We build small CNC milling machines and need a ball screw with a flanged nut to drive one short axis.
The axis lies level and rides on another axis. The nut is bolted to a carriage on rails, and the motor turns the shaft.

1. Volume: 20,000 a year. Factory cost, greased and ready to fit: 25 euros or less.
2. Stroke: 130 mm, plus 5 mm of safe overrun at each end. The two bearing shoulders stand 189 mm apart.
3. Thrust: 1 kN working, either way. Life: 6,000 hours at a mean of 500 N and 1,000 rpm. The drive trips at 1.9 kN, the fixed bearing's limit; the screw must take that unharmed.
4. Motor: 3,000 rpm. We need at least 150 mm/s, and 1 kN of thrust may take no more than 0.8 N m.
5. Axial play: 0.05 mm at most. Travel error: 0.05 mm at most over the stroke.
6. Motor end, from the shoulder outward: 10 mm h6 for 36 mm, the outer 16 mm threaded M10 x 1, then 8 mm h7 for 15 mm, for a clamp coupling.
7. Far end: 8 mm h6 for 10 mm, for a 608 bearing, with a circlip groove 7.6 mm across and 0.9 mm wide, 7 mm from the shoulder.
8. Carriage: a 22 mm H7 bore, with the flange on the motor side. Six M4 holes on a 32 mm circle, three on each side, level and 45 degrees up and down. There is 17 mm of room above and below the screw's axis.
9. Mass: 0.32 kg at most.
10. Fine chips and coolant mist get past our covers, at 10 to 60 °C. Keep them out of the nut.
11. Greasing: every six months at most, with the nut in place, by a hand gun whose push-on nozzle fits a 5.2 mm ball head.

---

**What the motor and the bearings settle**

Lead comes first. At 3,000 rpm, 150 mm/s needs at least 3 mm a turn. At an assumed 90% efficiency, 1 kN on a 5 mm lead takes 1,000 x 5 / (2π x 0.9) = 880 N mm, over the 0.8 N m allowed. A 2.5 mm lead reaches only 125 mm/s. A 4 mm lead gives 200 mm/s and takes 0.71 N m.

The shaft must be thicker than its 10 mm bearing seat, or there is no thrust shoulder. A 16 mm shaft adds about 130 g over the 189 mm between shoulders and breaks the mass limit. I take 12 mm, lapped to 11.95 mm over the crests. Even as a 9.5 mm core pinned at both ends, it buckles only at about π²EI/L² = 23 kN.

The stroke and its overrun need 140 mm, so the nut may be up to 49 mm long.

**Balls and groove**

The balls are 2.381 mm, on a 12.3 mm circle. Their groove is 2.55 mm wide at the shaft's crests and leaves 1.4 mm of land in each lead. A 3.175 mm ball, with its groove scaled up, would leave 0.6 mm.

Each raceway is a pointed arch of two 1.28 mm arcs, so one row of balls carries thrust both ways, touching at 45 degrees. Measured along the axis, each flank stands about 0.0105 mm clear of a centred ball. Four such gaps make 0.042 mm of axial play.

A preloaded double nut would remove the play. It would also double the balls and returns, and three more circuits add 16 mm, which makes 51 mm. The brief allows 0.05 mm of play, so the cost aim decides for a single nut.

**Getting the balls back inside a 22 mm barrel**

The nut's groove reaches a radius of 7.37 mm and the barrel ends at 11 mm. That leaves 3.6 mm.

- A return tube with a 2.54 mm bore and 0.5 mm walls is 3.54 mm thick. Almost no steel remains under it.
- A return hole along the nut, with end caps, leaves 1.1 mm of steel to share between its two sides.
- A deflector in a window lifts each ball over one crest and drops it one lead back. It needs no room outside the barrel.

I choose deflectors. The S-shaped channel lifts a ball by 1.25 mm, which clears the crest by 0.23 mm at the top. The channel is 2.54 mm wide, 7% over the ball.

Three circuits of 16 balls, each with a little over one ball of free room, give an estimated dynamic rating of 4 kN, still to be tested. At 500 N that is (4,000 / 500)³ = 512 million turns, or 8,500 hours at 1,000 rpm. Two circuits would rate about 2.8 kN and last some 3,000 hours. The windows follow each other by 480 degrees of groove, so they stand 120 degrees apart and 5.33 mm along the nut. The nut comes out 35 mm long.

**A nut that fits under the carriage**

A full 42 mm flange would need 21 mm above the axis. Two flats 30 mm apart bring that down to 15 mm. The grease port sits in the flange's rim, midway between two bolt holes, and its nipple stays within 13 mm of the axis in height. An M6 port in an 8 mm flange leaves 1 mm of wall on each side, 0.5 mm at the chamfered rim, and 0.9 mm to the bolt holes beside it.

The nut is 20MnCr5, case hardened for hard raceways on a tough core. Turned from 42 mm bar, it would start at about 380 g and end at about 95 g, so at 20,000 a year it starts as a forged blank. It is then turned, chased and milled. After hardening, the raceway is lapped, and the barrel and seating face are ground. A relief between the two lets the wheel run out. Lapping saves grinding an internal helix.

**A shaft with one groove from end to end**

The shaft is 100Cr6. It has the carbon to be induction hardened along the raceway only, which leaves the thread soft. Ends and groove are cut on the lathe, the seats are ground between centres, and the raceway is lapped.

Rolling the groove would be quicker at this volume, but it needs dies for this section. Chasing needs only a lathe tool. The section is the same all along, so rolling remains open.

The groove runs out at both ends, which gives tool and lap a free path. At the fixed end it cuts through the thrust shoulder and leaves a line 0.25 mm deep on the bearing seat. The shoulder's 26 mm² ring keeps about 14 mm². At 1.9 kN that is 136 MPa from the thrust alone. A plain collar would bear all round, but would need a relief in front of it.

**Keeping chips out and grease in**

A rubber wiper sits in a recess at each end. Its 0.8 mm blade has the shaft's own section, and the recess squeezes it about 0.1 mm onto crest and groove. A plain lip would leave the groove open, and chips would walk in along it. A key keeps the blade in step with the thread. NBR stands oil and coolant mist at 60 °C. The wiper is pressed in a shut mould and stripped off a threaded core. One pattern fits both ends.

A five-sided clip of 0.5 mm stainless wire keeps each wiper in without squeezing it.

The deflectors are moulded in PA6-GF30, which takes the S-channel straight from the tool. Two lugs lie in idle groove and stop each one going outward. Its back, staked hot into a counterbore, stops it sinking inward.

**Bought parts**

Balls come sorted in size groups; the group is chosen to suit each pair of lapped raceways and sets the play. The brass M6 nipple has a 5.2 mm ball head, a check ball and a spring.

**Putting it together**

1. Gauge the raceways and choose the ball group.
2. Push the deflectors outward from the bore, back them with a mandrel and stake them.
3. Grease the groove, lay 16 balls in each circuit and hold them with a 9.8 mm sleeve.
4. Fit the wipers and clips over the sleeve.
5. Slide the sleeve onto the 8 mm journal and wind the shaft in from the flange side. The shaft's 30 degree taper lifts balls and blades as the sleeve leaves.
6. Fit the nipple, fill with grease, run the whole stroke, and measure play and lead.

**Check against the brief**

- Volume: to be tested. Forging and moulding suit 20,000 a year; chasing is the slow step.
- Cost: not costed; quotes must be set against the 25 euros. The single nut, forged blank, moulded deflectors, lapped raceways and common wiper serve it.
- Stroke: met. The groove's 189 mm less the nut's 35 mm gives 154 mm against 140 mm.
- 1 kN working and 1.9 kN at the trip: met in the nut's neck, at about 11 MPa. The shoulder isn't proven: its 136 MPa leaves out the lock nut's clamp and the bearing's corner radius, which must be worked in before release. The raceways are to be tested; their static rating is estimated at 6.7 kN.
- Life: to be tested; 8,500 hours calculated.
- Speed: met, 200 mm/s.
- Torque: to be tested with wiper drag; 0.71 N m calculated.
- Play: to be tested on every screw; 0.042 mm calculated. The margin is thin: balls 0.003 mm smaller would take it past 0.05 mm.
- Travel error: to be tested. A chased and lapped groove has yet to show that it holds 0.05 mm. Heat adds 0.06 mm over the stroke from 20 to 60 °C, so the buyer must say at which temperature the limit holds.
- Shaft ends, carriage bore and bolt circle: met. The ends are 10 mm h6 x 36 with M10 x 1 x 16, 8 mm h7 x 15, and 8 mm h6 x 10 with its circlip groove; the 21.99 mm barrel suits 22 H7, and the six holes lie on 32 mm. The buyer has yet to accept the groove's fine line on the 10 mm seat; otherwise the groove needs a relief before the shoulder.
- Height: met, 15 mm each way against 17 mm.
- Mass: met, about 0.28 kg against 0.32 kg.
- Chips, mist and temperature: to be tested.
- Greasing: the 5.2 mm ball head is met. The nipple's axis is only 4 mm from the carriage's face, so a nozzle over 8 mm across may need a notch in the carriage; its size must be asked. That room is to be tested, as is the six-month interval.

Three weak spots remain. The thrust shoulder is only about half a ring. The walls round the grease port are thin, and would case harden right through: the port and the flange round it must be masked. And the shaft has no end stops: wound off without a sleeve, the nut drops its balls. Transport stops must be added.

design.py (build123d, millimetres) builds the pieces and their assembly, and ends with product, the parts list, where each made piece names the folder of its shop programs. Its other words: bodies: what moves as one, the first standing still; joins: how the copies of a body hold; joints: a tree, each at 0 in the pose drawn; holds_by: the pair that keeps a setting, or hand, or load; flexible: thin and springy; stops: copies that meet at the end of a range; springs: their two ends; order: each copy with the way it comes from, and how far; show: about six seconds of the product at work; stands: false if it is held, hung or bolted down; mounted: what a wall, door or bench holds; set: formed after fitting; comes_out: pulls right out; part_of: the larger machine; yearly: how many are made in a year; spec: the ratings, loads, sizes and flows of such a product; turn: leaves its place by turning; lead: screwed in along its way.

FILE: design.py
"""Ball screw 12 x 4, 250 long, with a single flanged nut and three internal ball returns."""
from math import atan, cos, degrees, pi, radians, sin, tan

from build123d import *


# Raceway: one start, right hand, a Gothic arch, square to the helix, that touches the ball at 45 degrees once the play is taken up
LEAD = 4
BALL_D = 2.381  # 3/32 inch; the size group is chosen to suit the lapped raceways, and sets the play
BALL_CIRCLE = 12.3
ARCH_R = 1.28
ARCH_RADIAL, ARCH_ACROSS = 0.063, 0.053  # each arc's centre beyond the ball's: 0.042 of axial play
LEAD_ANGLE = degrees(atan(LEAD / (pi * BALL_CIRCLE)))

# Shaft, from the drive end
SHAFT_D, SHAFT_L = 12, 250
CREST_D, CREST_R = SHAFT_D - 0.05, 0.25  # as lapped
ROOT_D, ROOT_W = 9.5, 0.6  # relief along the groove's root
FLANK_START, FLANK_END = 23, 73  # the arch between relief and crest, in degrees from the root
STUB_D, STUB_L = 8, 15  # h7, for a clamp coupling
SEAT_D, SEAT_L = 10, 36  # h6, for a BK10 or FK10 fixed support
LOCK_PITCH, LOCK_L = 1, 16  # M10 x 1, for the support's lock nut
JOURNAL_D, JOURNAL_L = 8, 10  # h6, for the 608 bearing of a BF10 support
BEARING_W = 7
RING_GROOVE_D, RING_GROOVE_W = 7.6, 0.9  # DIN 471, 8 x 0.8
NOSE_D, NOSE_ANGLE = 10, 30  # the floating end's taper lifts balls and wipers off a 9.8 x 8.1 loading sleeve
CENTRE_D, CENTRE_ANGLE = 2.65, 60  # DIN 332 A 1.25 x 2.65
PILOT_D, PILOT_L = 1.25, 2.8
CHAMFER = 0.5
LOCK_CHAMFER, THRUST_CHAMFER = 0.7, 0.2
RACE_START, RACE_END = STUB_L + SEAT_L, SHAFT_L - JOURNAL_L
NOSE_L = (CREST_D - NOSE_D) / 2 / tan(radians(NOSE_ANGLE))

# Nut, from the flange's seating face; flats and holes laid out as in DIN 69051 form B
BARREL_D, BARREL_L = 22, 27
BARREL_GROUND_D = BARREL_D - 0.01  # g6, for an H7 housing
FLANGE_D, FLANGE_T, FLATS = 42, 8, 30
BOLT_CIRCLE, BOLT_HOLE = 32, 4.5  # for M4
BOLT_ANGLES = (-45, 0, 45, 135, 180, 225)
NECK_D, RELIEF_R = 20.8, 1.25  # grinding relief between barrel and flange
RELIEF_DEPTH = 0.2  # in the flange, as deep as a round insert goes sideways
BORE_D = 12.8
RECESS_D = 16.5
RECESS_DEPTH = 3.6
CLIP_GROOVE_D, CLIP_GROOVE_W, LIP = 17.5, 0.8, 1
NOTCH_D, NOTCH_DEPTH, NOTCH_AT, NOTCH_ANGLE = 2, 1, 7.1, -45  # in the recess's floor, for the wiper's key
PORT_D, PORT_PITCH, PORT_ANGLE = 6, 1, -22.5  # M6, which also takes a DIN 71412 nipple
PORT_THREAD_L, PORT_CORE_L = 7.5, 9.5
GREASE_WAY_D, GREASE_WAY_OFFSET = 2, 1.4  # off the port's axis, so that it opens behind the wiper's seat
WINDOW_D, WINDOW_Z, WINDOW_ANGLE = 8, 11, -27  # the middle window
LEDGE_D, LEDGE_AT = 8.5, 9.2  # the window's counterbore, and its floor from the screw's axis
CIRCUITS, BALLS = 3, 16  # balls in each circuit
WINDOW_STEP = 360 + 360 / CIRCUITS  # degrees of groove from one window to the next
WINDOWS = [(WINDOW_ANGLE + k * WINDOW_STEP, WINDOW_Z + k * LEAD * WINDOW_STEP / 360) for k in (-1, 0, 1)]
GROOVE_Z = WINDOW_Z + LEAD / 2 - LEAD * WINDOW_ANGLE / 360  # where the groove crosses +x
# A lead-in at each side of a window opens the groove to the channel's size: a ball meets no step, and takes its load gently
LEAD_IN_D, LEAD_IN_R = 8, 1.45  # a disc with a round rim
LEAD_IN_ANGLE, LEAD_IN_AT = 25, (3.45, 0, -1.6)  # its centre, from the screw's axis level with the window's middle

# Deflector
DEFLECTOR_D = WINDOW_D - 0.1  # its back is staked hot into the window's counterbore
DEFLECTOR_SINK = 0.4  # under the barrel's face
RETURN_ANGLE = 26  # the S reaches so far to each side
RETURN_LIFT = 1.25  # takes a ball over the crest
CHANNEL_D, CHANNEL_DRAFT = 2.54, 8
LUG_D, LUG_SPAN, LUG_DRAFT = BALL_D, 10.8, 2
LUG_FOOT = 4  # from the screw's axis

# Wiper, and the five-sided wire clip that keeps it in
WIPER_D, WIPER_BORE = RECESS_D + 0.2, 13.2  # as moulded: the recess closes it, and presses its blade 0.1 onto the shaft
WIPER_W, BLADE_W = 2, 0.8  # seated, the wiper leaves 0.6 of the clip's groove open
KEY_D, KEY_H = NOTCH_D - 0.1, NOTCH_DEPTH - 0.2  # keeps the blade in step with the groove
WIRE_D, CLIP_SIDES, CLIP_ANGLE = 0.5, 5, 125
CLIP_BEND_R, CLIP_GAP = 1.5, 5

# Grease nipple: straight, 13.5 long, with a ball head for a push-on nozzle
NIPPLE_THREAD_L = 5.5  # a taper thread, which locks and seals; drawn parallel
NIPPLE_BORE = 3
NIPPLE_AF, NIPPLE_HEX_H, NIPPLE_H = 7, 2, 8
NIPPLE_NECK_D, NIPPLE_NECK_Z = 4.2, 4.6
NIPPLE_HEAD_D, NIPPLE_HEAD_Z = 5.2, 6
MOUTH_D, MOUTH_L = 1.6, 0.4
CHECK_BALL_D, CHECK_LIFT = 2, 1.5
SPRING_D, SPRING_WIRE, SPRING_L = 2.2, 0.3, 11.5  # as fitted; 14 long when free

# Ratings, N and N mm; the dynamic load is that of a million turns (ISO 3408)
DYNAMIC_LOAD, STATIC_LOAD, EFFICIENCY = 4000, 6700, 0.9
TORQUE = round(DYNAMIC_LOAD * LEAD / (2 * pi * EFFICIENCY), -1)

NUT_AT = 165  # the flange's seating face, from the drive end
TRAVEL = (RACE_START + FLANGE_T - NUT_AT, RACE_END - BARREL_L - NUT_AT)


def groove_near(z, through=GROOVE_Z):
    """The nearest height to z at which the groove crosses +x."""
    return through + LEAD * round((z - through) / LEAD)


SHAFT_GROOVE_Z = groove_near(STUB_L + LOCK_L + LEAD / 2, NUT_AT + GROOVE_Z)

# Places in the nut; the two ends of a return, and the two wipers, face opposite ways
RETURNS = [Pos(0, 0, z) * Rot(Z=angle) for angle, z in WINDOWS]
LEAD_INS = [(place * Rot(X=flip) * Rot(Z=LEAD_IN_ANGLE) * Pos(LEAD_IN_AT)).position for place in RETURNS for flip in (0, 180)]
BLADE_DEPTH = RECESS_DEPTH - WIPER_W + BLADE_W / 2
WIPERS = [Pos(0, 0, z) * Rot(Z=360 * (z - GROOVE_Z) / LEAD) * Rot(X=flip) for z, flip in ((BARREL_L - BLADE_DEPTH, 0), (BLADE_DEPTH - FLANGE_T, 180))]
KEY = Rot(Z=NOTCH_ANGLE) * Pos(NOTCH_AT, 0, BLADE_W / 2 - WIPER_W)


def one_turn(section):
    """One turn of a section drawn in (radius, across the groove)."""
    with BuildPart() as turn:
        with BuildSketch(Plane.XZ.rotated((LEAD_ANGLE, 0, 0))):
            add(section)
        with BuildLine():
            Helix(LEAD, LEAD, BALL_CIRCLE / 2)
        sweep(is_frenet=True)
    return turn.part


def flank(angle, side, beyond=0):
    """The arch's upper flank in that section, so many degrees from its root; side is -1 in the shaft, 1 in the nut."""
    centre = Vector(BALL_CIRCLE / 2 - side * ARCH_RADIAL, -ARCH_ACROSS)
    return centre + Vector(side * cos(radians(angle)), sin(radians(angle))) * (ARCH_R + beyond)


def nut_groove():
    with BuildSketch() as section:
        with Locations(flank(0, 1, -ARCH_R)):
            Circle(ARCH_R)
        mirror(about=Plane.XZ, mode=Mode.INTERSECT)
    return section.sketch


def shaft_groove():
    """Root relief, arch, and the round into the crest."""
    top = flank(FLANK_END, -1, CREST_R) + Vector(CREST_R, 0)
    with BuildSketch() as section:
        with BuildLine():
            Polyline((ROOT_D / 2, 0), (ROOT_D / 2, ROOT_W / 2), flank(FLANK_START, -1))
            RadiusArc(flank(FLANK_START, -1), flank(FLANK_END, -1), ARCH_R)
            RadiusArc(flank(FLANK_END, -1), top, -CREST_R)
            Line(top, (BALL_CIRCLE / 2 + ARCH_R, 0))
            mirror(about=Plane.XZ)
        make_face()
    return section.sketch


def radial(angle, z, r):
    """A plane at radius r of the nut that looks outward."""
    out = Vector(cos(radians(angle)), sin(radians(angle)))
    return Plane(out * r + Vector(0, 0, z), x_dir=(0, 0, 1), z_dir=out)


def ball_centre(angle):
    """A point of a circuit whose deflector lies on +x: over the crest in an S, then along the groove."""
    over = radians(90) * sin(radians(90) * max(-1, min(1, angle / RETURN_ANGLE)))
    r = BALL_CIRCLE / 2 + RETURN_LIFT * cos(over)
    return Vector(r * cos(radians(angle)), r * sin(radians(angle)), LEAD * (angle / 360 - sin(over) / 2))


def make_shaft():
    steps = [(STUB_D, 0, STUB_L), (SEAT_D, STUB_L, RACE_START), (CREST_D, RACE_START, RACE_END), (JOURNAL_D, RACE_END, SHAFT_L)]
    turn = one_turn(shaft_groove())
    with BuildPart() as shaft:
        for d, start, end in steps:
            with BuildSketch(Plane.XY.offset(start)):
                Circle(d / 2)
            extrude(amount=end - start)
        stub, lock, thrust, nose, journal = [level.sort_by(SortBy.RADIUS)[-1] for level in shaft.edges().filter_by(GeomType.CIRCLE).group_by(Axis.Z)]
        chamfer(nose, (CREST_D - NOSE_D) / 2, NOSE_L, reference=shaft.faces().filter_by(Plane.XY).sort_by(Axis.Z)[-2])
        chamfer([stub, journal], CHAMFER)
        chamfer(lock, LOCK_CHAMFER)
        chamfer(thrust, THRUST_CHAMFER)
        with BuildSketch(Plane.XY.offset(RACE_END + BEARING_W)):
            Circle(JOURNAL_D / 2)
            Circle(RING_GROOVE_D / 2, mode=Mode.SUBTRACT)
        extrude(amount=RING_GROOVE_W, mode=Mode.SUBTRACT)
        with Locations(Plane.XY, Plane.YX.offset(-SHAFT_L)):
            Cone(CENTRE_D / 2, 0, CENTRE_D * cos(radians(CENTRE_ANGLE / 2)), align=(Align.CENTER, Align.CENTER, Align.MIN), mode=Mode.SUBTRACT)
            Cylinder(PILOT_D / 2, 2 * PILOT_L, mode=Mode.SUBTRACT)
        # The groove's root lies just under the fixed seat, and runs on over it as a fine line.
        turns = int((RACE_END - SHAFT_GROOVE_Z) / LEAD) + 2
        with Locations([(0, 0, SHAFT_GROOVE_Z + k * LEAD) for k in range(turns)]):
            add(turn, mode=Mode.SUBTRACT)
    return shaft.part


def make_nut():
    turn = one_turn(nut_groove())
    ends = (Plane.XY.offset(BARREL_L), Plane.YX.offset(FLANGE_T))
    with BuildPart() as nut:
        with BuildSketch():
            Circle(FLANGE_D / 2)
            Rectangle(2 * FLANGE_D, FLATS, mode=Mode.INTERSECT)
        extrude(amount=-FLANGE_T)
        chamfer(nut.edges().filter_by(Plane.XY), CHAMFER)
        with BuildSketch():
            Circle(BARREL_GROUND_D / 2)
        extrude(amount=BARREL_L)
        with Locations(*ends):
            CounterBoreHole(BORE_D / 2, RECESS_D / 2, RECESS_DEPTH)
        back, *_, front = nut.faces().sort_by(Axis.Z)
        chamfer(front.edges() + back.inner_wires().edges(), CHAMFER)
        with BuildSketch(*[end.offset(-LIP) for end in ends]):  # clip grooves
            Circle(CLIP_GROOVE_D / 2)
        extrude(amount=-CLIP_GROOVE_W, mode=Mode.SUBTRACT)
        with BuildSketch(*[place * KEY for place in WIPERS]):
            Circle(NOTCH_D / 2)
        extrude(amount=-NOTCH_DEPTH, mode=Mode.SUBTRACT)
        with Locations((0, 0, RELIEF_R - RELIEF_DEPTH)):
            Torus(NECK_D / 2 + RELIEF_R, RELIEF_R, mode=Mode.SUBTRACT)
        with Locations([Rot(Z=angle) * Pos(BOLT_CIRCLE / 2, 0) for angle in BOLT_ANGLES]):
            Hole(BOLT_HOLE / 2)
        turns = (BARREL_L + FLANGE_T) // LEAD + 2
        with Locations([(0, 0, groove_near(-FLANGE_T) + k * LEAD) for k in range(turns)]):
            add(turn, mode=Mode.SUBTRACT)
        with BuildSketch(*[radial(angle, z, 0) for angle, z in WINDOWS]):
            Circle(WINDOW_D / 2)
        extrude(amount=BARREL_D, mode=Mode.SUBTRACT)
        with BuildSketch(*[radial(angle, z, LEDGE_AT) for angle, z in WINDOWS]):
            Circle(LEDGE_D / 2)
        extrude(amount=BARREL_D, mode=Mode.SUBTRACT)
        with Locations(LEAD_INS):
            Torus(LEAD_IN_D / 2 - LEAD_IN_R, LEAD_IN_R, mode=Mode.SUBTRACT)
        port = [(PORT_D, PORT_THREAD_L, 0), (PORT_D - PORT_PITCH, PORT_CORE_L, 0), (GREASE_WAY_D, FLANGE_D / 2, GREASE_WAY_OFFSET)]
        for d, depth, aside in port:
            with BuildSketch(radial(PORT_ANGLE, aside - FLANGE_T / 2, FLANGE_D / 2)):
                Circle(d / 2)
            extrude(amount=-depth, mode=Mode.SUBTRACT)
    return nut.part


def channel():
    """The deflector's S-channel: a U that is open toward the shaft."""
    with BuildSketch() as section:
        with BuildLine():
            roof = CenterArc((0, 0), CHANNEL_D / 2, CHANNEL_DRAFT - 90, 180 - 2 * CHANNEL_DRAFT)
            Polyline(roof @ 1, roof @ 1 + (roof % 1) * CHANNEL_D / 2, roof @ 0 - (roof % 0) * CHANNEL_D / 2, roof @ 0)
        make_face()
    with BuildPart() as room:
        for angle in range(-56, 57, 4):
            ahead = (ball_centre(angle + 0.1) - ball_centre(angle - 0.1)).normalized()
            with BuildSketch(Plane(ball_centre(angle), x_dir=Vector(1, 0, 0) - ahead * ahead.X, z_dir=ahead)):
                add(section.sketch)
        loft()
    return room.part


def make_deflector(head_d=LEDGE_D, sink=DEFLECTOR_SINK):
    """Drawn on +x, about the screw's axis. Its lugs hold it outward, and its staked head inward."""
    lug, room = one_turn(Pos(BALL_CIRCLE / 2, 0) * Circle(LUG_D / 2)), channel()
    with BuildPart() as deflector:
        # Two lugs lie in idle stretches of the nut's groove: they key it and take the balls' push
        add(lug.moved(Pos(0, 0, LEAD / 2)))
        with BuildSketch(Plane.YZ.offset(LUG_FOOT)):
            Rectangle(LUG_SPAN, WINDOW_D)
        extrude(amount=BARREL_D / 2, taper=LUG_DRAFT, mode=Mode.INTERSECT)
        add(deflector.part.rotate(Axis.X, 180))
        with BuildSketch(Plane.YZ):
            Circle(DEFLECTOR_D / 2)
        extrude(amount=BARREL_D / 2)
        with BuildSketch(Plane.YZ.offset(LEDGE_AT)):
            Circle(head_d / 2)
        extrude(amount=BARREL_D / 2)
        Cylinder(BARREL_D / 2 - sink, 2 * WINDOW_D, rotation=(0, 0, 180), mode=Mode.INTERSECT)
        Cylinder(BORE_D / 2, 2 * WINDOW_D, rotation=(0, 0, 180), mode=Mode.SUBTRACT)
        add(room, mode=Mode.SUBTRACT)
    return deflector.part


def make_wiper():
    """A keyed ring with a thin blade of the shaft's own section, whose ridge crosses +x at z = 0."""
    ridge = one_turn(shaft_groove())
    with BuildPart() as wiper:
        Cylinder(WIPER_D / 2, 4 * LEAD)
        Hole(CREST_D / 2)
        with Locations((0, 0, -LEAD), (0, 0, 0)):
            add(ridge)
        Cylinder(RECESS_D, BLADE_W, mode=Mode.INTERSECT)
        with BuildSketch(Plane.XY.offset(-BLADE_W / 2)):
            Circle(WIPER_D / 2)
            Circle(WIPER_BORE / 2, mode=Mode.SUBTRACT)
        extrude(amount=BLADE_W - WIPER_W)
        with BuildSketch(KEY):
            Circle(KEY_D / 2)
            with Locations((-NOTCH_AT, 0)):
                Circle(WIPER_BORE / 2, mode=Mode.SUBTRACT)
        extrude(amount=-KEY_H)
    return wiper.part


def clip_line():
    """The wire's centre line: its corners lie in the nut's groove, its gap on +x."""
    side = (CLIP_GROOVE_D / 2 - WIRE_D / 2 - CLIP_BEND_R) * cos(radians(180 / CLIP_SIDES)) + CLIP_BEND_R
    corner = Vector(side / cos(radians(180 / CLIP_SIDES)), 0)
    corners = [corner.rotate(Axis.Z, (k + 0.5) * 360 / CLIP_SIDES) for k in range(CLIP_SIDES)]
    with BuildLine() as line:
        FilletPolyline((side, CLIP_GAP / 2), *corners, (side, -CLIP_GAP / 2), radius=CLIP_BEND_R)
    return line.wire()


def make_clip():
    line = clip_line()
    with BuildPart() as clip:
        with BuildSketch(Plane(line @ 0, z_dir=line % 0)):
            Circle(WIRE_D / 2)
        sweep(path=line)
    return clip.part


def make_ball(d=BALL_D):
    with BuildPart() as ball:
        Sphere(d / 2)
    return ball.part


def make_nipple():
    with BuildPart() as nipple:
        with BuildSketch(Plane.XZ):
            Polygon((0, -NIPPLE_THREAD_L), (PORT_D / 2, -NIPPLE_THREAD_L), (PORT_D / 2, NIPPLE_HEX_H),
                    (NIPPLE_NECK_D / 2, NIPPLE_NECK_Z), (0, NIPPLE_NECK_Z), align=None)
        revolve(axis=Axis.Z)
        with Locations((0, 0, NIPPLE_HEAD_Z)):
            Sphere(NIPPLE_HEAD_D / 2)
        split(bisect_by=Plane.XY.offset(NIPPLE_H), keep=Keep.BOTTOM)
        with BuildSketch():
            RegularPolygon(NIPPLE_AF / 2, 6, major_radius=False, rotation=30)
        extrude(amount=NIPPLE_HEX_H)
        Hole(MOUTH_D / 2)
        with BuildSketch(Plane.XY.offset(MOUTH_L - NIPPLE_THREAD_L)):  # from the rolled lip up to the ball's seat
            Circle(NIPPLE_BORE / 2)
        extrude(amount=NIPPLE_THREAD_L + NIPPLE_H - 2 * MOUTH_L, mode=Mode.SUBTRACT)
    return nipple.part


def make_spring():
    with BuildPart() as spring:
        with BuildSketch():
            Circle(SPRING_D / 2)
            Circle(SPRING_D / 2 - SPRING_WIRE, mode=Mode.SUBTRACT)
        extrude(amount=SPRING_L)
    return spring.part


NUT = Location((0, 0, FLATS / 2), (90, 0, 0))
CIRCUIT = Spline([ball_centre(angle) for angle in range(-180, 180, 4)], periodic=True)
BALL_PLACES = [place * Pos(CIRCUIT @ (k / BALLS)) for place in RETURNS for k in range(BALLS)]
CLIP_Z = (BARREL_L - LIP - WIRE_D / 2, LIP + WIRE_D / 2 - FLANGE_T)
PORT = NUT * radial(PORT_ANGLE, -FLANGE_T / 2, FLANGE_D / 2).location
CHECK = PORT * Pos(0, 0, NIPPLE_H - CHECK_BALL_D / 2)
SPRING = PORT * Pos(0, 0, MOUTH_L - NIPPLE_THREAD_L)

if __name__ == "__main__":
    deflector, ball, wiper, clip = make_deflector(), make_ball(), make_wiper(), make_clip()
    assembly = Compound(children=[
        NUT * make_nut(),  # Nut body-1
        NUT * Pos(0, 0, -NUT_AT) * make_shaft(),  # Screw shaft-1
        *[NUT * place * deflector for place in RETURNS],  # Deflector
        *[NUT * place * ball for place in BALL_PLACES],  # Ball
        *[NUT * place * wiper for place in WIPERS],  # Wiper
        *[NUT * Pos(0, 0, z) * Rot(Z=CLIP_ANGLE) * clip for z in CLIP_Z],  # Wiper clip
        PORT * make_nipple(),  # Grease nipple-1
        CHECK * make_ball(CHECK_BALL_D),  # Check ball-1
        SPRING * make_spring(),  # Check spring-1
    ])


def way(move):
    """A move in the nut's axes, in the product's."""
    return list(Vector(move).rotate(Axis.X, 90))


def from_bore(copy, point, inward):
    """The step that brings a piece along the bore, then outward to a point of the nut."""
    return {"put": [copy], "path": [way(Vector(point.X, point.Y).normalized() * -inward), way((0, 0, BARREL_L + FLANGE_T))]}


NIPPLE = "brass grease nipple M6, straight, ball head, with check ball and spring"
CENTRE, AXIS, BACK, OUT = list(NUT.position), [0, -1, 0], [0, 1, 0], list(Plane(PORT).z_dir)
TURNS = [-360 * mm / LEAD for mm in reversed(TRAVEL)]

product = {
    "name": "Ball screw 12 x 4 with flanged nut",
    "yearly": 20000,
    "part_of": "CNC machine axis",
    "stands": False,
    "mounted": ["Nut body-1"],
    "pieces": {
        "Screw shaft": {"folder": "shaft", "material": "bearing steel 100Cr6", "finish": "polished steel"},
        "Nut body": {"folder": "nut", "material": "case-hardening steel 20MnCr5", "finish": "ground steel"},
        "Deflector": {"folder": "deflector", "material": "PA6-GF30", "finish": "#8a9a98 plastic", "set": True},
        "Wiper": {"folder": "wiper", "material": "rubber NBR", "finish": "black rubber"},
        "Wiper clip": {"folder": "clip", "material": "stainless spring steel 301", "finish": "bright steel", "flexible": True},
        "Ball": {"bought": f"BALL {BALL_D}"},
        "Grease nipple": {"bought": NIPPLE, "material": "brass", "finish": "brass", "grams": 2.2,
                          "threads": [{"male": True, "d": PORT_D, "pitch": PORT_PITCH, "from": [0, 0, -NIPPLE_THREAD_L], "to": [0, 0, 0]}]},
        "Check ball": {"bought": NIPPLE, "material": "steel", "finish": "bright steel", "grams": 0.03},
        "Check spring": {"bought": NIPPLE, "material": "spring steel", "finish": "bright steel"},
    },
    "bodies": {"nut": ["Nut body-1"], "screw": ["Screw shaft-1"], "check": ["Check ball-1"]},
    "joins": [
        *[[f"Deflector-{k + 1}", "Nut body-1", "stake"] for k in range(CIRCUITS)],
        *[[f"Wiper-{k}", "Nut body-1", "press"] for k in (1, 2)],
        *[[f"Wiper clip-{k}", "Nut body-1", "snap"] for k in (1, 2)],
    ],
    "joints": [
        # No end stops: the nut runs until it is flush with either end of the groove, and can be wound on from there onto a sleeve.
        {"name": "turn", "type": "screw", "on": "nut", "moves": "screw", "at": CENTRE, "axis": AXIS, "pitch": LEAD, "range": TURNS, "comes_out": True},
        {"name": "valve", "type": "slide", "on": "nut", "moves": "check", "at": list(CHECK.position), "axis": OUT, "range": [-CHECK_LIFT, 0], "holds_by": "load"},
    ],
    "stops": [{"joint": "valve", "at": 0, "between": ["Check ball-1", "Grease nipple-1"]}],
    "springs": [{"copy": "Check spring-1", "from": ["nut", list(SPRING.position)], "to": ["check", list((SPRING * Pos(0, 0, SPRING_L)).position)]}],
    "order": [
        {"put": ["Nut body-1"]},
        *[from_bore(f"Deflector-{k + 1}", radial(*window, BORE_D / 2).origin, BARREL_D / 4) for k, window in enumerate(WINDOWS)],
        # Grease and the 9.8 loading sleeve hold the balls until the shaft pushes the sleeve out; neither is drawn
        *[from_bore(f"Ball-{k + 1}", place.position, BALL_CIRCLE / 2) for k, place in enumerate(BALL_PLACES)],
        *[{"put": [f"{piece}-{k}"], "from": end, "travel": 2 * RECESS_DEPTH} for k, end in ((1, AXIS), (2, BACK)) for piece in ("Wiper", "Wiper clip")],
        {"put": ["Screw shaft-1"], "from": BACK, "travel": SHAFT_L - NUT_AT + FLANGE_T + LEAD, "lead": LEAD, "at": CENTRE},
        {"put": ["Grease nipple-1", "Check ball-1", "Check spring-1"], "from": OUT, "travel": 2 * NIPPLE_THREAD_L},
    ],
    "show": [{"move": {"turn": TURNS[1]}, "seconds": 2.5}, {"move": {"turn": TURNS[0]}, "seconds": 3}, {"move": {"turn": 0}, "seconds": 1}],
    "spec": {
        "size": [None, SHAFT_L, FLATS],
        "grams": 280,
        # The groove runs out through the fixed end's shoulder, so half of that ring bears.
        "mates": [["Screw shaft-1", "screw end 10"], ["Screw shaft-1", "M10x1"], ["Screw shaft-1", "shaft seat 608"],
                  ["Nut body-1", "ball nut 12"], ["Nut body-1", "PCD 32"]],
        "work": [{"drive": "turn", "by": "motor", "out": "turn", "travel": TURNS[1] - TURNS[0], "newtons": TORQUE, "rated": 3000}],
        "loads": [{"on": "Screw shaft-1", "newtons": STATIC_LOAD, "way": AXIS, "at": list((NUT * Pos(0, 0, RACE_START - NUT_AT)).position)},
                  {"joint": "turn", "newton_metres": TORQUE / 1000}],
        "flows": [{"of": "grease", "bar": 10, "bore": 1.5, "open": {"valve": -CHECK_LIFT}, "shut": {"valve": 0},
                   "in": list((CHECK * Pos(0, 0, CHECK_BALL_D / 2)).position),
                   "out": list((NUT * Pos(BALL_CIRCLE / 2, 0, groove_near(-FLANGE_T / 2))).position)}],
    },
}
